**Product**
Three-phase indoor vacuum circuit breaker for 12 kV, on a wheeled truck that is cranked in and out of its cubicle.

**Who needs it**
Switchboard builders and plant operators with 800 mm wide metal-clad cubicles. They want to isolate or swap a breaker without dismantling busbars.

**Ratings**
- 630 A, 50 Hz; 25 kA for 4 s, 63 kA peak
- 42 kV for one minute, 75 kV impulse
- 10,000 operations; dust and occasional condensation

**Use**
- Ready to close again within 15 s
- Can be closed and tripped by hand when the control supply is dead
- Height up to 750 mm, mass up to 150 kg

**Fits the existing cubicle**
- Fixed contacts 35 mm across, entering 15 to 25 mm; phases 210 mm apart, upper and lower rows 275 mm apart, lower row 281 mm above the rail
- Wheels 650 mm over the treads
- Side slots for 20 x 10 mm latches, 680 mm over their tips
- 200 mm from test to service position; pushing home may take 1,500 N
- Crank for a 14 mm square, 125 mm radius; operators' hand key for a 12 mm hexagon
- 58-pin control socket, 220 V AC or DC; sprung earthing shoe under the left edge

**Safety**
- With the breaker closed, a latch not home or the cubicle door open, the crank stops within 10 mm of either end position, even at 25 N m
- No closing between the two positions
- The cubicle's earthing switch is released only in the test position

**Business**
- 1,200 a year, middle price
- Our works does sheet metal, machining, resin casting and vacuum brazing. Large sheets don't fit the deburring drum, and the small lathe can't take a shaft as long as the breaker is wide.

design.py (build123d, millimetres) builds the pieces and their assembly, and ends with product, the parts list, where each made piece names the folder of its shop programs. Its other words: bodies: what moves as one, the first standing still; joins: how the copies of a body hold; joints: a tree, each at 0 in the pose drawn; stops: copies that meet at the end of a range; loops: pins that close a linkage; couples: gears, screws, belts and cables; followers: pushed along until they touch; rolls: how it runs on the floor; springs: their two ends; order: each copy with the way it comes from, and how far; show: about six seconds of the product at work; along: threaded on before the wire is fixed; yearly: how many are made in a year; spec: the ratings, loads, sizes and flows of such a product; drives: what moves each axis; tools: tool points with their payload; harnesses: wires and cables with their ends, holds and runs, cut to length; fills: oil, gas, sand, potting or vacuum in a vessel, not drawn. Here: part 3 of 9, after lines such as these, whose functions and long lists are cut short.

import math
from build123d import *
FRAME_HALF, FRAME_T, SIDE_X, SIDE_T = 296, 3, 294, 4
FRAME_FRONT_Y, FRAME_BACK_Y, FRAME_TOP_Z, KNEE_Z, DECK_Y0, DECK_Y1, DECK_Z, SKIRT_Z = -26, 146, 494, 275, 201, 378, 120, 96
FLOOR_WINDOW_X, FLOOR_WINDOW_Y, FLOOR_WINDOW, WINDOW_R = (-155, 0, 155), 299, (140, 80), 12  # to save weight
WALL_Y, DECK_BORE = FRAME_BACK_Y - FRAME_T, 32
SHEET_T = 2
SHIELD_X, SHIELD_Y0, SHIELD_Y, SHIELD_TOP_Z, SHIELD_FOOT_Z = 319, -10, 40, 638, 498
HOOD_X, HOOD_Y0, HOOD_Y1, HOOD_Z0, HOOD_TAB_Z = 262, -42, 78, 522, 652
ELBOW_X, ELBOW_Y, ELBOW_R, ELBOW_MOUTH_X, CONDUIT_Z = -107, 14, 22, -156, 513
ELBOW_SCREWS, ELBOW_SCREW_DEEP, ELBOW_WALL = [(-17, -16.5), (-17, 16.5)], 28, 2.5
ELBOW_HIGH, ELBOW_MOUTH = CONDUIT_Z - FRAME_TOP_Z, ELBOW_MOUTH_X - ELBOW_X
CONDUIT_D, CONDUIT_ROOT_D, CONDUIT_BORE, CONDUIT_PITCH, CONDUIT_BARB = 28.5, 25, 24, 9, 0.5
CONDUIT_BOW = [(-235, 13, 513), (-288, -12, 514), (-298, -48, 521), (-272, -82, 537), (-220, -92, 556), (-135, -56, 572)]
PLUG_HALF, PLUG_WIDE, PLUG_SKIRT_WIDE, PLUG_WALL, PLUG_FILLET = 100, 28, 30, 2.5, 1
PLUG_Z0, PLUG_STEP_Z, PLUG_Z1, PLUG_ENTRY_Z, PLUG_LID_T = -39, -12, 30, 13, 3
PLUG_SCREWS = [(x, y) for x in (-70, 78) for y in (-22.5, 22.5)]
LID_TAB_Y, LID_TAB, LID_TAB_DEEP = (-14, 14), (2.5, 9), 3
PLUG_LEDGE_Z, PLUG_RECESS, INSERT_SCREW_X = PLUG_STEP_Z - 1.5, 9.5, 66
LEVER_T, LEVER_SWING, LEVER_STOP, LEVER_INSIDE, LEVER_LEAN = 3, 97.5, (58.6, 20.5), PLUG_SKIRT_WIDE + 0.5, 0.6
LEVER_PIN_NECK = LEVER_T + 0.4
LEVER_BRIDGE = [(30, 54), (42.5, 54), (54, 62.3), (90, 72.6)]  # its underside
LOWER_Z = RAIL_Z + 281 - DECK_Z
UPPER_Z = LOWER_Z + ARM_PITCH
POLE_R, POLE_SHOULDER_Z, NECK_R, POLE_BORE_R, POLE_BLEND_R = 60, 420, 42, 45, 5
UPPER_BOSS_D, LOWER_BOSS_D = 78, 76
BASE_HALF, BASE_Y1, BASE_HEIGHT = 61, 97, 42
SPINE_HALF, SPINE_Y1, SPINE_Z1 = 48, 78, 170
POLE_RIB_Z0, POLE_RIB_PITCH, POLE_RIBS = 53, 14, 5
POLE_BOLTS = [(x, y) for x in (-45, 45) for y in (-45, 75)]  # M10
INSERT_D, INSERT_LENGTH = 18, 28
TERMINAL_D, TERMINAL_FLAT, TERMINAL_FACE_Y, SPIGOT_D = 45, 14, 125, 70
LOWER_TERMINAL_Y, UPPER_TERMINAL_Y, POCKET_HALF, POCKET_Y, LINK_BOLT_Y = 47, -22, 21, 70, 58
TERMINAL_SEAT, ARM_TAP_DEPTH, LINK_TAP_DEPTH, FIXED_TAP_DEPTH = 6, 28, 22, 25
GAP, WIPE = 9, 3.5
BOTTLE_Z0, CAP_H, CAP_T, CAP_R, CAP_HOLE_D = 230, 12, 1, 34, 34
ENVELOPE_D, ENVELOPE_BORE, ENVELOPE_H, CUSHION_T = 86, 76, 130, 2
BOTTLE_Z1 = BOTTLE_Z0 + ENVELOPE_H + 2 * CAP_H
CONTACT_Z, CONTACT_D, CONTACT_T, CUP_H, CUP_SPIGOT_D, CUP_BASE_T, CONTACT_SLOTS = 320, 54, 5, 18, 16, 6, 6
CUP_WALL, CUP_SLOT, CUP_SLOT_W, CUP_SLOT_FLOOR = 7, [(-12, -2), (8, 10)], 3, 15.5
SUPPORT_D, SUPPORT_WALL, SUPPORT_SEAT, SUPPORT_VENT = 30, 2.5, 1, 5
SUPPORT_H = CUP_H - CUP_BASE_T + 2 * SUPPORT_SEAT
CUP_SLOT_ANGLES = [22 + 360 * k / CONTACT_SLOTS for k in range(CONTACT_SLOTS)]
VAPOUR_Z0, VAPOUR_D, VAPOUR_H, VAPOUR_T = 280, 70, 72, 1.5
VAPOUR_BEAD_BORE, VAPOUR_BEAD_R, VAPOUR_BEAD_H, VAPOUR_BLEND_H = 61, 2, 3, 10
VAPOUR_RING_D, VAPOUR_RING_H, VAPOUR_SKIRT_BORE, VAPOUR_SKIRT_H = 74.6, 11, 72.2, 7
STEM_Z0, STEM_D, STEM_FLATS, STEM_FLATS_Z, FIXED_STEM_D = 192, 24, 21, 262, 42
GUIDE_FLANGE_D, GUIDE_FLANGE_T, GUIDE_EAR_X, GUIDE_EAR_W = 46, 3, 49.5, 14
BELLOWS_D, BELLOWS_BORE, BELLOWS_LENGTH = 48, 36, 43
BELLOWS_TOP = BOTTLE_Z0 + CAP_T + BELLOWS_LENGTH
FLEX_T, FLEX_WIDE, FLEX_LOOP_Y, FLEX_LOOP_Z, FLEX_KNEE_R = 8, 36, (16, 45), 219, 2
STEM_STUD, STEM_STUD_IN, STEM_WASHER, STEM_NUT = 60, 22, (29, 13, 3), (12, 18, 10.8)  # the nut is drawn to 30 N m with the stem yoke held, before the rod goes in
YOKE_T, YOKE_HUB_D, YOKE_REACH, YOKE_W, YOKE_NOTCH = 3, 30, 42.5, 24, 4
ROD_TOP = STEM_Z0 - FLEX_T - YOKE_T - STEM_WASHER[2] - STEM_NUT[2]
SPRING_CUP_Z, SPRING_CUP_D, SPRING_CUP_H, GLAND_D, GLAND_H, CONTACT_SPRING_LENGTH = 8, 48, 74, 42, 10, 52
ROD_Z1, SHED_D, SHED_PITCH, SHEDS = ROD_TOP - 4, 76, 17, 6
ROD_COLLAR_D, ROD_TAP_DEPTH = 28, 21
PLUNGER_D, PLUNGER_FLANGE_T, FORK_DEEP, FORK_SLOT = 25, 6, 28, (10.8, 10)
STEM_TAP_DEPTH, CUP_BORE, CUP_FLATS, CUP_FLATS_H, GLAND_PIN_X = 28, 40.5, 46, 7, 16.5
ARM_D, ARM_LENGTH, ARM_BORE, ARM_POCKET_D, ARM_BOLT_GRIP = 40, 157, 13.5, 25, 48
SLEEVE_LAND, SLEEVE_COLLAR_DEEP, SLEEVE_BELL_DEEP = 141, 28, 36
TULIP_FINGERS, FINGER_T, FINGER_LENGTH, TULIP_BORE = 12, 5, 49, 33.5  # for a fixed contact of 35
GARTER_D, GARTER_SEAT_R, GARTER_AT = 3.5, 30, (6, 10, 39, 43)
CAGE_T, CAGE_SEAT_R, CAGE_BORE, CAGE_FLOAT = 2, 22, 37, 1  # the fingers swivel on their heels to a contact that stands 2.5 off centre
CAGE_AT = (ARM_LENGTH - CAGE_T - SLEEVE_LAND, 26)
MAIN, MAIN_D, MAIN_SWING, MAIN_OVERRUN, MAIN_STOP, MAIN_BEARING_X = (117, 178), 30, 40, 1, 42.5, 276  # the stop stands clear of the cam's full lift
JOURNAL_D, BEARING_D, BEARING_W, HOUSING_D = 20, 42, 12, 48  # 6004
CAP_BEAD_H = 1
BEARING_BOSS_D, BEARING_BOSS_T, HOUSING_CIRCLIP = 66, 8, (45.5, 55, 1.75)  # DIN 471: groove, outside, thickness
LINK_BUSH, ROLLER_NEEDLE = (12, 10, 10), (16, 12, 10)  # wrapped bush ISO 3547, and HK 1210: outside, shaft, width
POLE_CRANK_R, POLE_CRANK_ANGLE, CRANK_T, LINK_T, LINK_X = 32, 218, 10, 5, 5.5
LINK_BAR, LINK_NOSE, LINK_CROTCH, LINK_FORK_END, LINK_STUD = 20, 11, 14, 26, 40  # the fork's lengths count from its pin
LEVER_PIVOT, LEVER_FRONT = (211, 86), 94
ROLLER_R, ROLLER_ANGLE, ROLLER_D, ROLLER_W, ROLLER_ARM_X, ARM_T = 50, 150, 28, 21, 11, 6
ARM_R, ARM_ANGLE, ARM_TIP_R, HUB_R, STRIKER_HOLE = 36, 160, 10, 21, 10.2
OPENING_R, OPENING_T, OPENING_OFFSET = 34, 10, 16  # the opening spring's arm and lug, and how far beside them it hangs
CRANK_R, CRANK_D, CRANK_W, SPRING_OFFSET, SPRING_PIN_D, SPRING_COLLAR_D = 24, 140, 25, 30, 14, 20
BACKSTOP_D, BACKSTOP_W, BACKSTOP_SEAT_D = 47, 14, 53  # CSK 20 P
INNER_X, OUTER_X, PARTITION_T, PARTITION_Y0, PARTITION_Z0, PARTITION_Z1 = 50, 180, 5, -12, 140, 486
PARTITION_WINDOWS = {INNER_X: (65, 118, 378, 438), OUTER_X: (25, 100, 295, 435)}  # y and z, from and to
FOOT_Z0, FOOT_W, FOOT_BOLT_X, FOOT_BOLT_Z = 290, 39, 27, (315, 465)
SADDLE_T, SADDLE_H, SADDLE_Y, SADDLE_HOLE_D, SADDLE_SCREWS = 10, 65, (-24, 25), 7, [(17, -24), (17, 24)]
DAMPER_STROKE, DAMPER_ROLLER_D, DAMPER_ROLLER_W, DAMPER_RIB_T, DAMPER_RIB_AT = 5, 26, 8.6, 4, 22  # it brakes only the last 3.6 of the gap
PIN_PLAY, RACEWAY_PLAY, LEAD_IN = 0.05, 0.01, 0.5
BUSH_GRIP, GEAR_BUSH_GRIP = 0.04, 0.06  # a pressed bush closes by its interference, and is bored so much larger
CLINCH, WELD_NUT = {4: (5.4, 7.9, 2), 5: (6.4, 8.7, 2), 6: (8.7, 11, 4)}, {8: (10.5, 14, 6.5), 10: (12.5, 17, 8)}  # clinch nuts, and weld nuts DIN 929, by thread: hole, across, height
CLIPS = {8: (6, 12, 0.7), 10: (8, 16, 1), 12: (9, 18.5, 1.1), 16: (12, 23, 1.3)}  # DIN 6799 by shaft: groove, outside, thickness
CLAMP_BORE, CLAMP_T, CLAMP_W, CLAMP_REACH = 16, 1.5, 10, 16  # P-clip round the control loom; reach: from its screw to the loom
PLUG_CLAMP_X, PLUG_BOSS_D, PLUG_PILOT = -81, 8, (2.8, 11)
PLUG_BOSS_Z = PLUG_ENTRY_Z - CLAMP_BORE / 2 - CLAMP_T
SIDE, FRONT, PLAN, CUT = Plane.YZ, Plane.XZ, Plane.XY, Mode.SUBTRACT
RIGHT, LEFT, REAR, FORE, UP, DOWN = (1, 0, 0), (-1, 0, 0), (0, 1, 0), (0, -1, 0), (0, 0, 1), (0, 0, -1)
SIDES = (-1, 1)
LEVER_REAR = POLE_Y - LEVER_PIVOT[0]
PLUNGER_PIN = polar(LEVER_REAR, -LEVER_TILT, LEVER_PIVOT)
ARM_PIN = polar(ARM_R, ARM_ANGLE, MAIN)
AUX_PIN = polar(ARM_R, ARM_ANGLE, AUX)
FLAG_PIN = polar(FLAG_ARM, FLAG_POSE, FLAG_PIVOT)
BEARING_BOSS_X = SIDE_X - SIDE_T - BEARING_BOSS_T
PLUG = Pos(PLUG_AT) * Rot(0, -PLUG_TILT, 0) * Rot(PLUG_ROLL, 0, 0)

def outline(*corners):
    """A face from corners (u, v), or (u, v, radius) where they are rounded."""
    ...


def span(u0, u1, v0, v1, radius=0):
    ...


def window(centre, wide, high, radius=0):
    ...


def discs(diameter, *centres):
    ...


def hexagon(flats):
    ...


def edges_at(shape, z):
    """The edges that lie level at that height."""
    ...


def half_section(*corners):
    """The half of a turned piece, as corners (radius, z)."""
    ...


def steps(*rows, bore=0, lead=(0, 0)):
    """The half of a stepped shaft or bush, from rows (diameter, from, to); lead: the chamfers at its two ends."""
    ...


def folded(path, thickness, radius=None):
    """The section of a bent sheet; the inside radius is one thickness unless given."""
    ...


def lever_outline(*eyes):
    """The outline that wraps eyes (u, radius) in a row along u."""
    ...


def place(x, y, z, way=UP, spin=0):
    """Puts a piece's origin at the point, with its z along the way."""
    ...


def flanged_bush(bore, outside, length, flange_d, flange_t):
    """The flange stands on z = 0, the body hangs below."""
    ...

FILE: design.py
def make_hood():
    """Runs under the cubicle's plug lock, so that the plug can't be pulled in the service position."""
    t, roof = SHEET_T, SHIELD_TOP_Z + SHEET_T
    bend_y, tab_x, flange_x = SHIELD_Y - 2 * t, HOOD_X + 30, 283
    with BuildPart() as hood:
        extrude(FRONT.offset(-HOOD_Y0) * folded([(SHIELD_X, roof), (HOOD_X, roof), (HOOD_X, SHIELD_FOOT_Z)], t), amount=HOOD_Y0 - bend_y)
        extrude(SIDE.offset(HOOD_X) * outline((HOOD_Y0, HOOD_Z0 + 14), (HOOD_Y0 + 14, HOOD_Z0), (24, HOOD_Z0), (24, SHIELD_FOOT_Z), (HOOD_Y0, SHIELD_FOOT_Z)), amount=t, mode=CUT)
        extrude(PLAN.offset(SHIELD_FOOT_Z) * folded([(flange_x, SHIELD_Y), (HOOD_X, SHIELD_Y), (HOOD_X, bend_y - 1)], t), amount=roof - 3 * t - SHIELD_FOOT_Z)
        extrude(PLAN.offset(roof) * span(HOOD_X + 3 * t, SHIELD_X, bend_y - 1, HOOD_Y1), amount=-t)
        extrude(SIDE.offset(HOOD_X + 2 * t) * folded([(HOOD_Y0 - 2 * t, HOOD_TAB_Z), (HOOD_Y0 - 2 * t, roof - t), (HOOD_Y0 + 1, roof - t)], t), amount=tab_x - HOOD_X - 2 * t)
        chamfer(hood.edges().filter_by(Axis.Y).group_by(Axis.Z)[-1], 4)
    return hood.part


def make_shaft_cap():
    with BuildPart() as cap:
        revolve(half_section((25.1, 0), (26.5, 0), (26.4, 3.5, 1), (0, 3.5), (0, 2), (25, 2, 0.5), (25, CAP_BEAD_H), (24.6, CAP_BEAD_H), (24.6, CAP_BEAD_H - 0.3)), Axis.Z)  # its bead snaps behind the housing's flange
    return cap.part


# ================================================================ control plug
def arch_corners(radius):
    """Half of the elbow's section, with draft: the foot and the rounded shoulder."""
    return [(radius + 0.3, 0), (radius - 0.3, ELBOW_HIGH + radius, radius - 0.5)]


def arch(radius):
    foot, shoulder = arch_corners(radius)
    return outline((-foot[0], 0), foot, shoulder, (-shoulder[0], *shoulder[1:]))


def elbow_form(radius, end):
    """A dome over the cable hole that runs on to x = end, where it leans for the mould."""
    top = ELBOW_HIGH + radius
    with BuildPart() as form:
        extrude(SIDE * arch(radius), amount=end)
        revolve(Rot(0, 0, -90) * half_section((0, 0), *arch_corners(radius), (0, top)), Axis.Z, 180)
        extrude(FRONT * outline((end, 0), (end + 0.5, top), (end, top)), amount=radius + 1, both=True, mode=CUT)
        fillet(form.faces().sort_by(Axis.X)[0].edges() - edges_at(form, 0), 0.7)
    return form.part


def elbow_room():
    return elbow_form(ELBOW_R - ELBOW_WALL - 1.5, ELBOW_MOUTH + ELBOW_WALL - 0.3) + elbow_form(ELBOW_R - ELBOW_WALL, ELBOW_MOUTH + 22 + ELBOW_WALL)


def conduit_slot(centre, mouth):
    """A keyhole in a wall, into which a groove of the conduit snaps."""
    with BuildSketch() as slot:
        add(discs(CONDUIT_ROOT_D, (0, centre)))
        add(span(CONDUIT_BARB - CONDUIT_ROOT_D / 2, CONDUIT_ROOT_D / 2 - CONDUIT_BARB, centre, mouth))
    return slot.sketch


def make_elbow():
    """Stands on the frame's top, with its origin over the cable hole."""
    high, mouth, body = ELBOW_HIGH, ELBOW_MOUTH, elbow_form(ELBOW_R, ELBOW_MOUTH + 22)
    with BuildPart() as elbow:
        add(body)
        extrude(SIDE.offset(mouth) * arch(ELBOW_R - 1.5), amount=23)
        fillet(elbow.edges(Select.NEW) - edges_at(elbow, 0), 0.7)
        extrude(span(mouth + 6, mouth + 16, -ELBOW_R - 0.5, ELBOW_R + 0.5), amount=high + 2, taper=1)  # the catches' pads
        add(elbow_room(), mode=CUT)
        extrude(SIDE.offset(mouth) * conduit_slot(high, 0), amount=ELBOW_WALL + 1, mode=CUT)
        for at in ELBOW_SCREWS:
            add(Pos(at) * Solid.make_cone(3.3, 3.8, high + ELBOW_R) & elbow_form(ELBOW_R - 1, mouth))
        with Locations(*ELBOW_SCREWS):
            Cone(1.5, 1.2, ELBOW_SCREW_DEEP, align=(Align.CENTER, Align.CENTER, Align.MIN), mode=CUT)
    return elbow.part


def conduit_path():
    """From the groove in the elbow's mouth to the one in the plug's end wall."""
    start, end = Vector(ELBOW_MOUTH_X + 1.25, ELBOW_Y, CONDUIT_Z), (PLUG * Pos(1.25 - PLUG_HALF, 0, PLUG_ENTRY_Z)).position
    way = (PLUG * Pos(1, 0, 0)).position - PLUG.position
    lead_in, lead_out = start + Vector(-CONDUIT_PITCH, 0, 0), end - way * CONDUIT_PITCH
    bow = Edge.make_spline([lead_in, *[Vector(p) for p in CONDUIT_BOW], lead_out], [Vector(LEFT), way])
    return start, bow, end, way


def make_conduit():
    start, bow, end, way = conduit_path()
    ribs = round(bow.length / CONDUIT_PITCH)

    def ring(k, diameter):
        at = min(max(k / ribs, 0), 1)
        along = bow.tangent_at(at)
        return Wire.make_circle(diameter / 2, Plane(bow.position_at(at) + along * ((k - at * ribs) * CONDUIT_PITCH), x_dir=along.cross(Vector(UP)), z_dir=along))

    wave = ((0.17, CONDUIT_ROOT_D), (0.3, CONDUIT_D), (0.7, CONDUIT_D), (0.83, CONDUIT_ROOT_D))
    rows = [(k + part, d) for k in range(-2, ribs + 2) for part, d in wave]
    with BuildPart() as conduit:
        add(Solid.make_loft([ring(k, d) for k, d in rows], ruled=True))
        add(Solid.make_loft([ring(k, CONDUIT_BORE) for k in range(-2, ribs + 3)], ruled=True), mode=CUT, clean=False)
    return conduit.part


def plug_plan(z, half, inset=0.0, shorter=0.0):
    return PLAN.offset(z) * span(inset + shorter - PLUG_HALF, PLUG_HALF - inset - shorter, inset - half, half - inset, 4 - inset)


def plug_rooms():
    """The room for the socket below the ledge; the one for the wires above it, and the recess of the blanked second entry."""
    t, ledge, wall_x = PLUG_WALL, PLUG_LEDGE_Z, PLUG_HALF - PLUG_RECESS
    with BuildPart() as lower:
        loft([plug_plan(PLUG_Z0, PLUG_SKIRT_WIDE, t), plug_plan(ledge - t, PLUG_SKIRT_WIDE - 0.3, t, 0.3)])
        fillet(edges_at(lower, ledge - t), PLUG_FILLET)
    with BuildPart() as upper:
        loft([PLAN.offset(z) * span(t + less - PLUG_HALF, wall_x - t - less, t + less - PLUG_WIDE, PLUG_WIDE - t - less, 1.5) for z, less in ((ledge, 0.5), (PLUG_Z1, 0))])
        fillet(edges_at(upper, ledge), PLUG_FILLET)
    with BuildPart() as recess:
        loft([PLAN.offset(z) * span(wall_x + less, PLUG_HALF + 2, less + 4 - PLUG_WIDE, PLUG_WIDE - 4 - less, 1.5) for z, less in ((ledge, 0.2), (PLUG_Z1, -0.3))])
        fillet(edges_at(recess, ledge), PLUG_FILLET)
    return lower.part, upper.part, recess.part


def make_plug_shell():
    """Along x, with the lever's pivot at the origin; it opens downward to the 58-pin socket."""
    t, ledge, rooms = PLUG_WALL, PLUG_LEDGE_Z, plug_rooms()
    with BuildPart() as shell:
        loft([plug_plan(*row) for row in ((PLUG_Z0, PLUG_SKIRT_WIDE), (ledge - t, PLUG_SKIRT_WIDE - 0.3), (ledge, PLUG_SKIRT_WIDE - 0.3), (PLUG_STEP_Z + 1, PLUG_WIDE), (PLUG_Z1, PLUG_WIDE))], ruled=True)
        add(rooms, mode=CUT)
        extrude(PLAN.offset(ledge) * window((0, 0), 120, 30, 2), amount=-t, mode=CUT)  # for the insert's terminals
        extrude(PLAN.offset(ledge) * discs(3.4, *[(side * INSERT_SCREW_X, 0) for side in SIDES]), amount=-t, mode=CUT)
        for y in LID_TAB_Y:  # notches for the lid's tabs
            mouth, floor, z = LID_TAB[1] / 2 + 1.5, LID_TAB[1] / 2 + 1, PLUG_Z1 - LID_TAB_DEEP - 1
            extrude(SIDE.offset(PLUG_HALF - PLUG_RECESS) * outline((y - mouth, PLUG_Z1), (y - floor, z, 1), (y + floor, z, 1), (y + mouth, PLUG_Z1)), amount=t + 1, both=True, mode=CUT)
        extrude(SIDE * discs(24, (0, PLUG_Z0 - 2)), amount=PLUG_HALF, mode=CUT)
        extrude(SIDE.offset(-PLUG_HALF) * conduit_slot(PLUG_ENTRY_Z, PLUG_Z1), amount=t + 1, mode=CUT)
        extrude(FRONT * window((5, PLUG_Z0), 10, 34, 5), amount=PLUG_SKIRT_WIDE, both=True, mode=CUT)  # for the socket's locking pins
        with Locations(*[(*at, ledge) for at in PLUG_SCREWS]):
            Cone(3.9, 3.4, PLUG_Z1 - ledge, align=(Align.CENTER, Align.CENTER, Align.MIN))
        with Locations(*[(*at, ledge - t) for at in PLUG_SCREWS]):
            Cone(2.1, 1.7, PLUG_Z1 - ledge - 12, align=(Align.CENTER, Align.CENTER, Align.MIN), mode=CUT)  # cored from below
        with Locations(*[(*at, PLUG_Z1) for at in PLUG_SCREWS]):
            Cone(1.33, 1.47, 12, align=(Align.CENTER, Align.CENTER, Align.MAX), mode=CUT)
        boss = Plane((PLUG_CLAMP_X, CLAMP_REACH, PLUG_BOSS_Z))  # for the loom's clamp
        extrude(boss * discs(PLUG_BOSS_D), amount=ledge - PLUG_BOSS_Z, taper=-0.6)
        extrude(boss * discs(PLUG_PILOT[0]), amount=-PLUG_PILOT[1], taper=0.6, mode=CUT)
        extrude(boss.offset(ledge - t - PLUG_BOSS_Z) * discs(PLUG_BOSS_D / 2), amount=PLUG_BOSS_Z - PLUG_PILOT[1] - ledge, taper=1, mode=CUT)
        for side in SIDES:
            cheek = FRONT.offset(side * PLUG_WIDE)
            extrude(cheek * discs(12), amount=side * (PLUG_SKIRT_WIDE + 0.3 - PLUG_WIDE))
            extrude(cheek * discs(5, LEVER_STOP), amount=side * (PLUG_SKIRT_WIDE + LEVER_T - PLUG_WIDE))
            extrude(FRONT.offset(side * (PLUG_SKIRT_WIDE + LEVER_T)) * discs(2, LEVER_STOP), amount=-side * 4, mode=CUT)
            extrude(FRONT.offset(side * (PLUG_SKIRT_WIDE + 0.3)) * discs(7), amount=-side * 0.5, taper=45, mode=CUT)  # leads the lever's pin in
        extrude(FRONT * discs(6), amount=PLUG_SKIRT_WIDE + 1, both=True, mode=CUT)
    return shell.part


def make_plug_lid():
    inside, outside = PLUG_WIDE + 0.2, PLUG_WIDE + 1.7
    lug = [(PLUG_WIDE - 1, 0), (inside, 0, 0.4), (inside + 0.1, -2), (outside - 0.05, -2), (outside, 0), (outside - 0.05, PLUG_LID_T - 1, 0.5), (PLUG_WIDE + 0.5, PLUG_LID_T - 1), (PLUG_WIDE - 0.5, PLUG_LID_T)]
    with BuildPart() as lid:
        extrude(span(-PLUG_HALF, PLUG_HALF, -PLUG_WIDE, PLUG_WIDE, 4), amount=PLUG_LID_T, taper=2)
        extrude(span(-PLUG_HALF, PLUG_WALL - PLUG_HALF, 0.7 - CONDUIT_ROOT_D / 2, CONDUIT_ROOT_D / 2 - 0.7), amount=PLUG_ENTRY_Z + 6 - PLUG_Z1, taper=1)
        fillet(edges_at(lid, 0).sort_by_distance((PLUG_WALL - PLUG_HALF, 0, 0))[0], 0.7)
        extrude(SIDE.offset(-PLUG_HALF) * discs(CONDUIT_ROOT_D, (0, PLUG_ENTRY_Z - PLUG_Z1)), amount=PLUG_WALL, mode=CUT)
        for y in LID_TAB_Y:
            extrude(window((PLUG_HALF - PLUG_RECESS - PLUG_WALL / 2, y), *LID_TAB, 0.5), amount=-LID_TAB_DEEP, taper=1)
        for side in SIDES:  # lugs that locate it on the shell
            for x0, x1 in ((-90, -76), (-58, -10), (52, 70)):
                extrude(SIDE.offset(x0) * outline(*[(side * c[0], *c[1:]) for c in lug]), amount=x1 - x0)
        with Locations(*[(*at, PLUG_LID_T) for at in PLUG_SCREWS]):
            CounterSinkHole(1.9, 3.5, counter_sink_angle=90)
    return lid.part


def lever_band(half):
    """The section between two faces that lean together for the mould."""
    slope = math.tan(math.radians(LEVER_LEAN))
    return SIDE * outline(*[(side * (half - z * slope), z) for side, z in ((-1, -PLUG_HALF), (1, -PLUG_HALF), (1, PLUG_HALF), (-1, PLUG_HALF))])


def make_plug_lever():
    """Its hooks draw the plug onto the socket's pins."""
    crown = [(37, 41.6, 6), (41, 57, 14), (53, 66, 20), (76, 72, 2)]
    cheek = outline(*crown, (81, 54, 3), (39, -1, 22), (45, -34, 22), (24, -55, 24), (-8, -53, 20), (-24, -36, 1), (13, -36, 7), (13, -21, 7), (-2, -21, 8), (-20, -26, 16), (-37, -1.1, 14))
    reach = 2 * LEVER_INSIDE
    with BuildPart() as gap:
        extrude(lever_band(LEVER_INSIDE), amount=PLUG_HALF, both=True)
        extrude(FRONT * outline(*LEVER_BRIDGE, (90, 90), (30, 90)), amount=reach, both=True, mode=CUT)
    with BuildPart() as lever:
        extrude(FRONT * cheek, amount=reach, both=True)
        extrude(lever_band(LEVER_INSIDE + LEVER_T), amount=PLUG_HALF, both=True, mode=Mode.INTERSECT)
        add(gap.part, mode=CUT)
        extrude(FRONT * discs(9.2), amount=reach, both=True, mode=CUT)
    return lever.part


def make_lever_pin():  # its ring springs out behind the shell's wall
    with BuildPart() as pin:
        revolve(half_section((1.2, -6.8), (2.7, -6.8), (3.2, -5.8), (3.2, -5.5), (3.06, -5.2), (3.06, 0, 0.4), (4.5, 0), (4.5, LEVER_PIN_NECK, 0.3), (7.5, LEVER_PIN_NECK), (7.45, LEVER_PIN_NECK + 2), (3.55, LEVER_PIN_NECK + 2),
                             (3.5, LEVER_PIN_NECK + 0.8, 0.5), (1.4, LEVER_PIN_NECK + 0.8)), Axis.Z)
    return pin.part


# ================================================================ poles: each piece stands where it does in its pole, unless it has an axis of its own
def terminal_profile(y0):
    """Along y; an end that lies in the resin is rounded against the field."""
    return half_section((0, y0), (TERMINAL_D / 2, y0, 3 if y0 < 0 else 0), (TERMINAL_D / 2, TERMINAL_FACE_Y), (0, TERMINAL_FACE_Y))


def terminal_blank(y0, z, flat_to):
    with BuildPart() as blank:
        revolve(place(0, 0, z, REAR) * terminal_profile(y0), Axis((0, 0, z), REAR))
        extrude(PLAN.offset(z - TERMINAL_FLAT) * span(-TERMINAL_D, TERMINAL_D, y0, flat_to), amount=-TERMINAL_D, mode=CUT)
    return blank.part


def insert_profile():
    return steps((INSERT_D, 0, 10), (INSERT_D - 3, 10, 16), (INSERT_D, 16, INSERT_LENGTH))


def make_pole_body():
    """Epoxy, gelled under pressure round bottle, terminals and inserts."""
    cap_r, out, flange0, flange1 = 2 * CAP_T, ENVELOPE_D / 2 + CUSHION_T, BOTTLE_Z0 + CAP_H - CAP_T, BOTTLE_Z1 - CAP_H + CAP_T
    dome_top, upper_end, lower_end = UPPER_Z + NECK_R - 2, TERMINAL_FACE_Y - 1 - SLEEVE_BELL_DEEP, TERMINAL_FACE_Y - 18
    spine = outline((2 - POLE_R, 8), (POLE_R - 2, 8), (SPINE_HALF, SPINE_Y1, 14), (-SPINE_HALF, SPINE_Y1, 14))
    rib = lambda z, more: PLAN.offset(z) * outline((-SPINE_HALF - 4, 42), (SPINE_HALF + 4, 42), (SPINE_HALF + more * 0.7, SPINE_Y1 + more, 14 + more / 2), (-SPINE_HALF - more * 0.7, SPINE_Y1 + more, 14 + more / 2))
    with BuildPart() as pole:
        extrude(span(-BASE_HALF, BASE_HALF, -BASE_HALF, BASE_Y1, 7), amount=BASE_HEIGHT)
        fillet(pole.edges().group_by(Axis.Z)[-1], 3)
        revolve(half_section((0, 0), (POLE_R, 0), (POLE_R, POLE_SHOULDER_Z - 3, 13), (NECK_R, POLE_SHOULDER_Z + 3, 10), (NECK_R, dome_top, NECK_R), (0, dome_top)), Axis.Z)
        extrude(FRONT * discs(UPPER_BOSS_D, (0, UPPER_Z)), amount=-upper_end)
        fillet(pole.edges(Select.NEW), POLE_BLEND_R)
        extrude(FRONT.offset(-POLE_BORE_R) * discs(LOWER_BOSS_D, (0, LOWER_Z)), amount=POLE_BORE_R - lower_end)
        back = extrude(spine, amount=SPINE_Z1, mode=Mode.PRIVATE)
        add(back.fillet(5, back.edges().group_by(Axis.Z)[-1]))
        for k in range(POLE_RIBS):
            z = POLE_RIB_Z0 + k * POLE_RIB_PITCH
            loft([rib(z - 4, -1), rib(z - 0.8, 10), rib(z + 0.8, 10), rib(z + 4, -1)], ruled=True)
        for z, y1 in ((UPPER_Z, upper_end), (LOWER_Z, lower_end)):
            extrude(FRONT.offset(-y1) * discs(SPIGOT_D, (0, z)), amount=y1 + 1 - TERMINAL_FACE_Y)
        revolve(half_section((0, 0), (POLE_BORE_R + 1, 0), (out, flange0), (out, flange1), (CAP_R, flange1, cap_r), (CAP_R, BOTTLE_Z1, cap_r + CAP_T),
                             (FIXED_STEM_D / 2, BOTTLE_Z1), (FIXED_STEM_D / 2, UPPER_Z - TERMINAL_FLAT), (0, UPPER_Z - TERMINAL_FLAT)), Axis.Z, mode=CUT)
        extrude(span(-POCKET_HALF, POCKET_HALF, 0, POCKET_Y, 4), amount=LOWER_Z - TERMINAL_FLAT, mode=CUT)  # for the flexible link
        extrude(span(-POCKET_HALF, POCKET_HALF, 0, LOWER_TERMINAL_Y, 4), amount=BOTTLE_Z0, mode=CUT)
        extrude(window((0, 0), 2 * GUIDE_EAR_X + 1, GUIDE_EAR_W + 0.4, 1), amount=BOTTLE_Z0, mode=CUT)  # for the stem guide's ears
        add(terminal_blank(LOWER_TERMINAL_Y, LOWER_Z, POCKET_Y), mode=CUT)
        add(terminal_blank(UPPER_TERMINAL_Y, UPPER_Z, -UPPER_TERMINAL_Y), mode=CUT)
        seat = revolve(insert_profile(), Axis.Z, mode=Mode.PRIVATE)
        with Locations(*POLE_BOLTS):
            add(seat, mode=CUT)
    return pole.part


def make_base_insert():
    with BuildPart() as insert:
        revolve(insert_profile(), Axis.Z)
        extrude(discs(10), amount=22, mode=CUT)  # M10
    return insert.part


def make_upper_terminal():
    with BuildPart() as terminal:
        add(terminal_blank(UPPER_TERMINAL_Y, UPPER_Z, -UPPER_TERMINAL_Y))
        extrude(FRONT.offset(-TERMINAL_FACE_Y) * discs(12, (0, UPPER_Z)), amount=ARM_TAP_DEPTH, mode=CUT)  # M12
        with Locations((0, 0, UPPER_Z + TERMINAL_D / 2)):
            CounterBoreHole(5.5, 9, TERMINAL_D / 2 - TERMINAL_SEAT)
    return terminal.part


def make_lower_terminal():
    with BuildPart() as terminal:
        add(terminal_blank(LOWER_TERMINAL_Y, LOWER_Z, POCKET_Y))
        extrude(FRONT.offset(-TERMINAL_FACE_Y) * discs(12, (0, LOWER_Z)), amount=ARM_TAP_DEPTH, mode=CUT)  # M12
        extrude(PLAN.offset(LOWER_Z - TERMINAL_FLAT) * discs(10, (0, LINK_BOLT_Y)), amount=LINK_TAP_DEPTH, mode=CUT)  # M10
    return terminal.part


LEDGE_Z, LEDGE_H, LEDGE_BORE = CONTACT_Z - 5 - BOTTLE_Z0 - CAP_H, 10, VAPOUR_D + 1.2  # the shield grows 0.6 more than the ceramic in the furnace
LEDGE_TOP = LEDGE_Z + LEDGE_H / 2


def make_envelope(stock=0):  # alumina, with a ledge for the vapour shield; stock: for the wheel
    low, high, inner = LEDGE_Z - LEDGE_H / 2, LEDGE_TOP + stock, LEDGE_BORE / 2
    with BuildPart() as envelope:
        revolve(half_section((ENVELOPE_BORE / 2, -stock), (ENVELOPE_D / 2, -stock), (ENVELOPE_D / 2, ENVELOPE_H + stock), (ENVELOPE_BORE / 2, ENVELOPE_H + stock), (ENVELOPE_BORE / 2, high, 0.5),
                             (inner, high, 0.5), (inner, low, 0.5), (ENVELOPE_BORE / 2, low, 0.5)), Axis.Z)
    return envelope.part


CAP_PATH = [(CAP_HOLE_D / 2, 0), (CAP_R, 0), (CAP_R, CAP_H - CAP_T), (ENVELOPE_D / 2, CAP_H - CAP_T)]
SHIELD_PATH, SHIELD_T = [(STEM_D / 2 + 0.05, 0), (27, 0), (27, -18)], 1


def make_end_cap():  # of sealing alloy, which shrinks with the alumina after the braze
    with BuildPart() as cap:
        revolve(FRONT * folded(CAP_PATH, CAP_T, 2 * CAP_T), Axis.Z)
    return cap.part


def tube(outside, bore, length):
    with BuildPart() as piece:
        revolve(steps((outside, 0, length), bore=bore), Axis.Z)
    return piece.part


def make_vapour_shield():  # both rims swell to round beads, so that no edge stands in the field; the lower one lies between the open contact and the bellows shield
    outside, inside, bead = VAPOUR_D / 2, VAPOUR_D / 2 - VAPOUR_T, VAPOUR_BEAD_BORE / 2
    rim = [(inside, VAPOUR_BLEND_H), (bead, VAPOUR_BEAD_H), (bead, 0), (outside, 0)]
    with BuildPart() as shield:
        revolve(half_section(*[(r, z, VAPOUR_BEAD_R) for r, z in rim], *[(r, VAPOUR_H - z, VAPOUR_BEAD_R) for r, z in rim[::-1]]), Axis.Z)
    return shield.part


def make_vapour_ring():  # brazed round the shield, and with its edge on the envelope's ledge; its soft skirt gives as they cool
    neck, skirt = VAPOUR_D / 2 + 0.05, VAPOUR_SKIRT_BORE / 2
    with BuildPart() as ring:
        revolve(half_section((skirt, 0), (VAPOUR_RING_D / 2, 0), (VAPOUR_RING_D / 2, VAPOUR_RING_H, 1), (neck, VAPOUR_RING_H), (neck, VAPOUR_SKIRT_H), (skirt, VAPOUR_SKIRT_H)), Axis.Z)
    return ring.part


def make_cushion():  # silicone, moulded on, so that the resin can shrink round the ceramic
    return tube(ENVELOPE_D + 2 * CUSHION_T, ENVELOPE_D, ENVELOPE_H + 2 * CAP_T)


def make_bellows():
    return tube(BELLOWS_D, BELLOWS_BORE, BELLOWS_LENGTH)


def make_bellows_shield():
    with BuildPart() as shield:
        revolve(FRONT * folded(SHIELD_PATH, SHIELD_T, 3 * SHIELD_T), Axis.Z)
    return shield.part


def make_contact(stock=0):  # copper-chromium; its face lies at z = 0; stock: for the wheel
    with BuildPart() as contact:
        revolve(half_section((0, -stock), (CONTACT_D / 2, -stock, 2), (CONTACT_D / 2, CONTACT_T + stock), (0, CONTACT_T + stock)), Axis.Z)
        extrude(PLAN.offset(CONTACT_T - SUPPORT_SEAT) * discs(SUPPORT_D + 0.3), amount=CONTACT_T, mode=CUT)
        with BuildSketch():
            with PolarLocations(CONTACT_D / 2, CONTACT_SLOTS):
                SlotOverall(28, 2.5)
        extrude(amount=2 * CONTACT_T, both=True, mode=CUT)
    return contact.part

def contact_cup_profile():
    bore, seat, wall, floor = CUP_SPIGOT_D / 2 + 0.03, SUPPORT_D / 2 + 0.1, CONTACT_D / 2 - CUP_WALL, CUP_H - CUP_BASE_T
    return half_section((wall, 0), (CONTACT_D / 2, 0), (CONTACT_D / 2, CUP_H, 3), (bore, CUP_H), (bore, floor + SUPPORT_SEAT), (seat, floor + SUPPORT_SEAT), (seat, floor), (wall, floor, 2))


def make_contact_cup():  # the slanted slots go on from the contact's; they turn the current and so make the axial field. Its rim lies at z = 0
    with BuildPart() as cup:
        revolve(contact_cup_profile(), Axis.Z)
        with BuildSketch(SIDE.offset(CUP_SLOT_FLOOR), mode=Mode.PRIVATE) as slot:
            SlotArc(Edge.make_line(*CUP_SLOT), CUP_SLOT_W)
        for turn in CUP_SLOT_ANGLES:
            extrude(Rot(0, 0, turn) * slot.sketch, amount=CONTACT_D / 2, mode=CUT)
    return cup.part


def make_contact_support():  # it centres the contact, and takes the closing blow off the cup's soft fingers; stainless, so that it carries little current
    with BuildPart() as support:
        revolve(steps((SUPPORT_D, 0, SUPPORT_H), bore=SUPPORT_D - 2 * SUPPORT_WALL), Axis.Z)
        extrude(SIDE * discs(SUPPORT_VENT, (0, SUPPORT_H / 2)), amount=SUPPORT_D, mode=CUT)  # its inside is pumped out with the bottle
    return support.part


def fixed_stem_profile():
    seat = CONTACT_Z + CONTACT_T + CUP_H
    return steps((CUP_SPIGOT_D, seat - CUP_BASE_T, seat), (28, seat, BOTTLE_Z1 - 4), (CAP_HOLE_D - 0.1, BOTTLE_Z1 - 4, BOTTLE_Z1), (FIXED_STEM_D, BOTTLE_Z1, UPPER_Z - TERMINAL_FLAT))


def make_fixed_stem():
    with BuildPart() as stem:
        revolve(fixed_stem_profile(), Axis.Z)
        extrude(PLAN.offset(UPPER_Z - TERMINAL_FLAT) * discs(10), amount=-FIXED_TAP_DEPTH, mode=CUT)  # M10
    return stem.part


def moving_stem_profile():
    seat, collar = CONTACT_Z - GAP - CONTACT_T - CUP_H, BELLOWS_TOP + SHIELD_T
    return steps((STEM_D, STEM_Z0, collar), (30, collar, seat), (CUP_SPIGOT_D, seat, seat + CUP_BASE_T))


def make_moving_stem():  # its flats run in the guide
    with BuildPart() as stem:
        revolve(moving_stem_profile(), Axis.Z)
        for side in SIDES:
            extrude(span(side * STEM_FLATS / 2, side * STEM_D, -STEM_D, STEM_D), amount=STEM_FLATS_Z, mode=CUT)
        extrude(PLAN.offset(STEM_Z0) * discs(12), amount=STEM_TAP_DEPTH, mode=CUT)  # M12
    return stem.part


def guide_bore(play):
    with BuildSketch() as bore:
        Circle(STEM_D / 2 + play)
        Rectangle(STEM_FLATS + 2 * play, 2 * STEM_D, mode=Mode.INTERSECT)
    return bore.sketch


def make_stem_guide():  # its bead snaps behind the end cap, and its ears lie in the pole's two grooves, so that the stem can't turn in service
    seat, top, rim, ear = CAP_HOLE_D / 2, 28, GUIDE_FLANGE_D / 2, GUIDE_EAR_W / 2
    bore = [PLAN.offset(-GUIDE_FLANGE_T) * guide_bore(0.1), PLAN.offset(top) * guide_bore(0.4)]
    with BuildPart() as guide:
        revolve(half_section((0, -GUIDE_FLANGE_T), (rim, -GUIDE_FLANGE_T), (rim, -0.3), (seat + 0.5, 0), (seat - 0.7, 0, 0.3), (seat, 0.7), (seat, CAP_T), (seat + 0.4, CAP_T), (seat + 0.4, CAP_T + 0.5), (14.6, CAP_T + 2, 1),
                             (14.3, top), (0, top)), Axis.Z)
        extrude(SIDE * outline((-ear, -GUIDE_FLANGE_T), (ear, -GUIDE_FLANGE_T), (ear, -0.6), (0, -0.4), (-ear, -0.6)), amount=GUIDE_EAR_X, both=True)
        loft(bore, mode=CUT)
        revolve(half_section((13.4, -GUIDE_FLANGE_T), (15.2, -GUIDE_FLANGE_T), (14.9, 0.5, 0.5), (13.7, 0.5, 0.5)), Axis.Z, mode=CUT)  # cored, so that its seat can give
    return guide.part


def flexible_link():  # copper foils, pressed solid and silvered as far as its two knees; the loop between them rolls with the stroke
    low, high = LOWER_Z - TERMINAL_FLAT - FLEX_T, STEM_Z0 - FLEX_T
    (y0, y1), t, knee, top, end = FLEX_LOOP_Y, FLEX_T, FLEX_KNEE_R, FLEX_LOOP_Z, POCKET_Y - 2
    bow = (y1 - y0) / 2
    under = [(y0 - knee, high), (y0 + t, high, knee + t), (y0 + t, top - t, bow - t), (y1 - t, top - t, bow - t), (y1 - t, low, knee + t), (end, low)]
    over = [(end, low + t), (y1, low + t, knee), (y1, top, bow), (y0, top, bow), (y0, high + t, knee), (y0 - knee, high + t)]
    with BuildPart() as link:
        extrude(SIDE * outline(*under, *over), amount=FLEX_WIDE / 2, both=True)
        extrude(PLAN.offset(low) * discs(10.5, (0, LINK_BOLT_Y)), amount=FLEX_T, mode=CUT)
    return link.part


def flexible_link_end():  # the solid end of that link which moves with the stem
    with BuildPart() as end:
        with BuildSketch(PLAN.offset(STEM_Z0)):
            add(span(-FLEX_WIDE / 2, FLEX_WIDE / 2, -FLEX_LOOP_Y[0], FLEX_LOOP_Y[0] - FLEX_KNEE_R))
            add(discs(12.5), mode=CUT)
        extrude(amount=-FLEX_T)
    return end.part


def make_stem_yoke():
    """Clamps the flexible link to the stem. Two bars, slid up the pole's grooves, hold it by its notches while nut and rod are drawn tight, so that no torque reaches the bellows."""
    with BuildPart() as yoke:
        with BuildSketch() as face:
            Rectangle(2 * YOKE_REACH, YOKE_W)
            with Locations(*[(side * YOKE_REACH, 0) for side in SIDES]):
                RectangleRounded(2 * YOKE_NOTCH, GUIDE_EAR_W + 0.2, 0.5, mode=CUT)
            tips = face.vertices().group_by(Axis.X)
            fillet(tips[0] + tips[-1], 1.5)
            Circle(YOKE_HUB_D / 2)
            Circle(STEM_WASHER[1] / 2, mode=CUT)
        extrude(amount=YOKE_T)
    return yoke.part


def insert_rows():
    return [(25, ROD_Z1 - 46, ROD_Z1 - 34), (16, ROD_Z1 - 34, ROD_Z1 - 28), (25, ROD_Z1 - 28, ROD_Z1 - 10), (18, ROD_Z1 - 10, ROD_Z1), (ROD_COLLAR_D, ROD_Z1, ROD_TOP)]


def cup_outside():
    z0, z1 = SPRING_CUP_Z, SPRING_CUP_Z + SPRING_CUP_H
    return [(SPRING_CUP_D / 2, z0), (SPRING_CUP_D / 2, z1 - 26), (SPRING_CUP_D / 2 - 1.5, z1 - 24), (SPRING_CUP_D / 2 - 1.5, z1 - 16), (SPRING_CUP_D / 2, z1 - 14), (SPRING_CUP_D / 2, z1, 5), (0, z1)]


def make_insulating_rod():
    z0, shoulder, sheds = SPRING_CUP_Z + 8, SPRING_CUP_Z + SPRING_CUP_H + 14, []
    for k in range(SHEDS):
        z = z0 + 17 + k * SHED_PITCH
        core = 30 if z < shoulder else 19
        sheds += [(core, z - 4, 2), (SHED_D / 2, z - 1.5, 1), (SHED_D / 2, z + 1.5, 1), (30 if z + SHED_PITCH < shoulder else 19, z + 4, 2)]
    with BuildPart() as rod:
        revolve(half_section((0, z0), (30, z0, 2), *sheds, (19, ROD_Z1 - 2, 2), (0, ROD_Z1 - 2)), Axis.Z)
        revolve(half_section((0, SPRING_CUP_Z), *cup_outside()), Axis.Z, mode=CUT)
        revolve(steps(*insert_rows()), Axis.Z, mode=CUT)
    return rod.part


def make_rod_insert():  # screwed on the stem's stud with 10 N m, it locks the nut; its root is knurled
    with BuildPart() as insert:
        revolve(steps(*insert_rows()), Axis.Z)
        extrude(PLAN.offset(ROD_TOP) * discs(12), amount=-ROD_TAP_DEPTH, mode=CUT)  # M12
    return insert.part


CUP_CEILING = SPRING_CUP_Z + GLAND_H + PLUNGER_FLANGE_T + CONTACT_SPRING_LENGTH


def spring_cup_profile():
    thread = SPRING_CUP_Z + GLAND_H + 3
    return half_section((GLAND_D / 2, SPRING_CUP_Z), *cup_outside(), (0, CUP_CEILING), (CUP_BORE / 2, CUP_CEILING), (CUP_BORE / 2, thread), (GLAND_D / 2, thread))  # M42 x 1.5


def make_spring_cup():  # knurled where the resin grips it; a deep socket on its hexagon screws the rod on
    with BuildPart() as cup:
        revolve(spring_cup_profile(), Axis.Z)
        extrude(discs(2 * SPRING_CUP_D) - hexagon(CUP_FLATS), amount=SPRING_CUP_Z + CUP_FLATS_H, mode=CUT)
    return cup.part


def make_spring_gland():
    with BuildPart() as gland:
        revolve(steps((GLAND_D, 0, GLAND_H), bore=PLUNGER_D + 0.1), Axis.Z)  # M42 x 1.5
        extrude(discs(3, (-GLAND_PIN_X, 0), (GLAND_PIN_X, 0)), amount=5, mode=CUT)  # for a pin spanner
    return gland.part


FORK_PIN_Z = PLUNGER_PIN[1] - DECK_Z
FORK_TIP_Z = FORK_PIN_Z - 12


def plunger_profile():
    flange = SPRING_CUP_Z + GLAND_H
    return steps((PLUNGER_D, FORK_TIP_Z, flange), (38, flange, flange + PLUNGER_FLANGE_T), (22, flange + PLUNGER_FLANGE_T, flange + 32))


def plunger_eye():
    return SIDE * window((0, FORK_PIN_Z), *FORK_SLOT, FORK_SLOT[1] / 2)


def make_plunger():  # its fork is pinned to the pole lever; the slot takes up the lever's arc
    with BuildPart() as plunger:
        revolve(plunger_profile(), Axis.Z)
        for x0, x1 in ((-LINK_X, LINK_X), (LINK_X + LINK_T, PLUNGER_D), (-PLUNGER_D, -LINK_X - LINK_T)):
            extrude(PLAN.offset(FORK_TIP_Z) * span(x0, x1, -PLUNGER_D, PLUNGER_D), amount=FORK_DEEP, mode=CUT)
        extrude(plunger_eye(), amount=PLUNGER_D, both=True, mode=CUT)
    return plunger.part


def make_plunger_guide():
    return flanged_bush(PLUNGER_D + 0.1, 32.04, 11, 40, 3)


def make_contact_arm():
    """Along z from the terminal's face; the tulip's fingers bear in its groove."""
    groove, r = SLEEVE_LAND + 6, ARM_D / 2
    with BuildPart() as arm:
        revolve(half_section((ARM_BORE / 2, 0), (r, 0, 0.5), (r, groove - 5), (17.5, groove - 2.5), (17.5, groove + 2.5), (r, groove + 5), (r, ARM_LENGTH - CAGE_T), (CAGE_BORE / 2 - CAGE_FLOAT, ARM_LENGTH - CAGE_T),
                             (CAGE_BORE / 2 - CAGE_FLOAT, ARM_LENGTH), (ARM_POCKET_D / 2, ARM_LENGTH), (ARM_POCKET_D / 2, ARM_BOLT_GRIP), (ARM_BORE / 2, ARM_BOLT_GRIP)), Axis.Z)
    return arm.part


def make_arm_sleeve():
    """Along z, with its land from 0; it fits either way round."""
    z0, z1, land = -SLEEVE_COLLAR_DEEP, SLEEVE_LAND + SLEEVE_BELL_DEEP, ARM_D / 2 + 0.2
    with BuildPart() as sleeve:
        revolve(half_section((40, z0, 1), (44, z0, 1.5), (44, z0 + 20, 1), (42.5, z0 + 20), (42.5, z0 + 25, 1), (41, z0 + 25), (41, z0 + 33, 3), (32, z0 + 34), (29, z0 + 39, 5), (29, z1 - 51, 5), (32, z1 - 46), (39.5, z1 - 45, 3), (39.5, z1, 1),
                             (SPIGOT_D / 2 + 0.8, z1, 1), (SPIGOT_D / 2 + 0.4, SLEEVE_LAND), (land, SLEEVE_LAND), (land, 0), (SPIGOT_D / 2 + 0.4, 0), (SPIGOT_D / 2 + 0.6, z0 + 14), (39.7, z0 + 14)), Axis.Z)
    return sleeve.part


def finger_corners():
    """(radius, place along the arm): the heel in the arm's groove, the notches for the two cages, the land that grips, and two seats for garter springs."""
    back, bite, lip = 32.5, TULIP_BORE / 2, 20.5
    notches = [corner for at in CAGE_AT for corner in ((lip, at - 0.2), (CAGE_SEAT_R, at - 0.2), (CAGE_SEAT_R, at + CAGE_T + 0.2), (lip, at + CAGE_T + 0.2))]
    seats = [corner for far, near in (GARTER_AT[:1:-1], GARTER_AT[1::-1]) for corner in ((back, far + 3.2), (GARTER_SEAT_R, far + 1.2), (GARTER_SEAT_R, near - 1.2), (back, near - 3.2))]
    return [(21.5, 0), (17.5, 4), (17.5, 8), (lip, 11), *notches, (bite, 32, 2), (bite, 42, 3), (23, FINGER_LENGTH, 1), (back, FINGER_LENGTH, 0.5), *seats, (back, 1.5, 0.5)]


def make_tulip_finger():  # the twelve grip a fixed contact of 35 (tulip 35)
    with BuildPart() as finger:
        extrude(FRONT * outline(*finger_corners()), amount=FINGER_T / 2, both=True)
    return finger.part


def make_finger_cage():
    with BuildPart() as cage:
        with BuildSketch():
            Circle(29)
            Circle(CAGE_BORE / 2, mode=CUT)
            with PolarLocations(CAGE_SEAT_R + 5, TULIP_FINGERS):
                Rectangle(10, FINGER_T + 0.3, mode=CUT)
        extrude(amount=CAGE_T)
    return cage.part


# ================================================================ spring drive (levers lie along y from their pivot)
MAIN_END = [(MAIN_D - 4, MAIN_BEARING_X - 3, MAIN_BEARING_X), (JOURNAL_D, MAIN_BEARING_X, MAIN_BEARING_X + BEARING_W)]
MAIN_STEPS = [*[(d, -b, -a) for d, a, b in MAIN_END[::-1]], (MAIN_D, -MAIN_END[0][1], MAIN_END[0][1]), *MAIN_END]


def make_main_shaft():  # its levers are welded on in a jig that pins each by its hole; it is then straightened to 0.1
    with BuildPart() as shaft:
        revolve(steps(*MAIN_STEPS, lead=(LEAD_IN, LEAD_IN)), Axis.Z)
    return shaft.part


def shaft_lever(reach, tip, hole, thickness, hub=HUB_R):
    with BuildPart() as arm:
        extrude(SIDE * lever_outline((0, hub), (reach, tip)), amount=thickness)
        extrude(SIDE * discs(MAIN_D + 0.1), amount=thickness, mode=CUT)
        extrude(SIDE * discs(hole, (reach, 0)), amount=thickness, mode=CUT)
    return arm.part


def make_pole_crank():
    return shaft_lever(POLE_CRANK_R, 11, LINK_BUSH[0], CRANK_T, HUB_R + 2)


def make_roller_arm():
    return shaft_lever(ROLLER_R, 12, 12, ARM_T, HUB_R - 1)


def make_shaft_arm():
    return shaft_lever(ARM_R, ARM_TIP_R, 8, ARM_T)


def make_striker_arm():
    """One lifts the closing block with its tapered flank, and presses the catch bolt with its tip; two, turned over, carry the damper's roller. The slim flank clears bolt and damper."""
    with BuildPart() as arm:
        with BuildSketch(SIDE) as face:
            add(lever_outline((0, HUB_R), (ARM_R, ARM_TIP_R)))
            add(span(0, 2 * ARM_R, ARM_TIP_R, HUB_R), mode=CUT)
            Circle(HUB_R)
            fillet(face.vertices().sort_by_distance((HUB_R, ARM_TIP_R))[0], 3)
            add([discs(MAIN_D + 0.1), discs(STRIKER_HOLE, (ARM_R, 0))], mode=CUT)
        extrude(amount=ARM_T / 2, both=True)
    return arm.part


def make_damper_roller():  # meets the damper's head squarely, within 1.5 of its middle
    return tube(DAMPER_ROLLER_D, 10, DAMPER_ROLLER_W)


def make_spring_arm():
    return shaft_lever(OPENING_R, 13, SPRING_PIN_D - 2, OPENING_T, HUB_R + 4)


def link(start, end, wide, hole, thickness):
    long = math.dist(start, end)
    with BuildPart() as strap:
        extrude(SIDE * window((long / 2, 0), long + wide, wide, wide / 2), amount=thickness)
        extrude(SIDE * discs(hole, (0, 0), (long, 0)), amount=thickness, mode=CUT)
    return strap.part


def make_link_fork():
    """Along z from its pin. Two on a stud make a pole link, which is set from the front: half a turn changes the wipe by 0.6."""
    with BuildPart() as fork:
        extrude(PLAN.offset(-LINK_NOSE) * window((0, 0), LINK_BAR, LINK_BAR), amount=LINK_NOSE + LINK_FORK_END)
        extrude(PLAN.offset(-LINK_NOSE) * window((0, 0), 2 * LINK_X, LINK_BAR), amount=LINK_NOSE + LINK_CROTCH, mode=CUT)
        extrude(SIDE * discs(10), amount=LINK_BAR, both=True, mode=CUT)
        extrude(discs(10), amount=LINK_FORK_END, mode=CUT)  # M10
    return fork.part


def make_flag_link():
    return link(ARM_PIN, FLAG_PIN, 14, 8, 3)


def make_switch_link():
    return link(ARM_PIN, AUX_PIN, 14, 8, 3)


def make_pole_lever():
    with BuildPart() as lever:
        extrude(SIDE * lever_outline((-LEVER_FRONT, 11), (0, 19), (LEVER_REAR, 11)), amount=CRANK_T / 2, both=True)
        extrude(SIDE * discs(LINK_BUSH[0], (-LEVER_FRONT, 0), (0, 0), (LEVER_REAR, 0)), amount=CRANK_T, both=True, mode=CUT)
    return lever.part


def clevis_pin(diameter, grip, play=PIN_PLAY):
    """The head stands on z = 0; the groove for the clip lies under the grip."""
    groove, _, clip = CLIPS[diameter]
    end = -grip - clip - 0.05
    with BuildPart() as pin:
        revolve(steps((diameter - play, end - 1.5, end), (groove, end, -grip), (diameter - play, -grip, 0), (diameter + 4, 0, 2)), Axis.Z)
        chamfer(pin.edges().filter_by(GeomType.CIRCLE).sort_by(Axis.Z)[0], 0.4)
    return pin.part


LINK_GRIP, ARM_GRIP, FLAG_GRIP = 2 * (LINK_X + LINK_T) + 0.3, ARM_T + 3.8, SHEET_T + 3.8
ROLLER_HEAD_X = -(ROLLER_ARM_X + ARM_T + ROLLER_W + 0.6)
ROLLER_GRIP, ROLLER_BORE = ROLLER_ARM_X + ARM_T + 0.1 - ROLLER_HEAD_X, ROLLER_NEEDLE[0] - 0.02


def make_link_pin():
    return clevis_pin(10, LINK_GRIP)


def make_arm_pin():
    return clevis_pin(8, ARM_GRIP)


def make_flag_pin():
    return clevis_pin(8, FLAG_GRIP)


def make_roller_pin():  # hardened and ground: it is the raceway of the rollers' needles
    with BuildPart() as pin:
        add(clevis_pin(ROLLER_NEEDLE[1], ROLLER_GRIP, RACEWAY_PLAY))
        fillet(edges_at(pin, 0).filter_by(GeomType.CIRCLE).sort_by(SortBy.RADIUS)[0], SHOULDER_R)
    return pin.part


def make_roller():
    return tube(ROLLER_D, ROLLER_BORE, ROLLER_W)


def make_spring_pin():
    """Pressed in below z = 0; the opening spring's hook lies between its two collars."""
    with BuildPart() as pin:
        revolve(steps((SPRING_PIN_D - 1.94, -OPENING_T, 0), (SPRING_COLLAR_D, 0, OPENING_OFFSET - 4), (SPRING_PIN_D, OPENING_OFFSET - 4, OPENING_OFFSET + 4),
                      (SPRING_COLLAR_D, OPENING_OFFSET + 4, OPENING_OFFSET + 7), lead=(LEAD_IN, 0)), Axis.Z)
    return pin.part


def bearing_housing(inward, rim, lip_z, bearing=BEARING_D - 0.02, outside=HOUSING_D + BUSH_GRIP, stock=0):
    """Goes into a plate from its outer face, which is z = 0; rim: the corners of its flange; stock: for the boring head."""
    bore, seat, flange_t, mouth = bearing / 2 - stock, outside / 2, rim[-1][1], LEAD_IN + stock
    with BuildPart() as housing:
        revolve(half_section((bore, mouth - inward), (bore + mouth, -inward), (seat - LEAD_IN, -inward), (seat, LEAD_IN - inward), (seat, 0), *rim, (17.5, flange_t), (17.5, lip_z), (bore, lip_z)), Axis.Z)
    return housing.part


def make_main_housing():  # pressed through side plate and boss, and held between its flange and a circlip
    groove, outside, thickness = HOUSING_CIRCLIP
    with BuildPart() as housing:
        add(bearing_housing(SIDE_X - MAIN_BEARING_X, [(24.6, 0), (24.6, CAP_BEAD_H), (25, CAP_BEAD_H), (25, 2, 0.6)], MAIN_BEARING_X + BEARING_W - SIDE_X))
        revolve(steps((outside, BEARING_BOSS_X - SIDE_X - thickness - 0.1, BEARING_BOSS_X - SIDE_X), bore=groove), Axis.Z, mode=CUT)
    return housing.part


def make_cam_housing():
    return bearing_housing(BEARING_W - 1, [(26, 0), (26, 3, 0.8)], 1)


def make_backstop_housing(stock=0):  # welded in, then bored; its keyed one-way bearing holds the camshaft where it overruns, so that the springs keep what closing leaves over
    flange = BACKSTOP_SEAT_D / 2 + 2
    return bearing_housing(BACKSTOP_W - BACKSTOP_LIP, [(flange, 0), (flange, BACKSTOP_LIP + 2, 0.8)], BACKSTOP_LIP, BACKSTOP_BORE, BACKSTOP_SEAT_D - PIN_PLAY, stock)


def saddle_mouth():
    """It bears above and below the shaft, stands 1 clear in front of it, and flares to find it."""
    half, flare = MAIN_D / 2 + 0.1, 1.5
    upper = [(-half - 1, half, half), (SADDLE_Y[1] - 6, half), (SADDLE_Y[1], half + flare), (SADDLE_Y[1] + MAIN_D, half + flare, half)]
    return SIDE * outline(*upper, *[(c[0], -c[1], *c[2:]) for c in upper[::-1]])


def make_saddle():  # takes the links' thrust in the middle of the main shaft, which centres it in its wide holes before the screws are drawn tight
    with BuildPart() as saddle:
        extrude(SIDE * span(*SADDLE_Y, -SADDLE_H / 2, SADDLE_H / 2), amount=SADDLE_T)
        extrude(saddle_mouth(), amount=SADDLE_T, mode=CUT)
        extrude(SIDE * discs(SADDLE_HOLE_D, *SADDLE_SCREWS), amount=SADDLE_T, mode=CUT)
    return saddle.part


def partition(x, low_corners, holes):
    """A right-hand plate with its inner face at x and a foot that is bolted to the frame's back."""
    t, radius = PARTITION_T, 6
    bend_y = WALL_Y - t - radius
    with BuildPart() as plate:
        with BuildSketch(SIDE.offset(x)):
            add(outline((PARTITION_Y0, PARTITION_Z1, 6), (bend_y, PARTITION_Z1), *low_corners))
            add(span(*PARTITION_WINDOWS[x], WINDOW_R), mode=CUT)
            for diameter, *centres in holes:
                add(discs(diameter, *centres), mode=CUT)
        extrude(amount=t)
        extrude(PLAN.offset(FOOT_Z0) * folded([(x + FOOT_W, WALL_Y), (x, WALL_Y), (x, bend_y - 1)], t, radius), amount=PARTITION_Z1 - FOOT_Z0)
        extrude(FRONT.offset(-WALL_Y) * discs(WELD_NUT[8][0], *[(x + FOOT_BOLT_X, z) for z in FOOT_BOLT_Z]), amount=t, mode=CUT)
    return plate.part
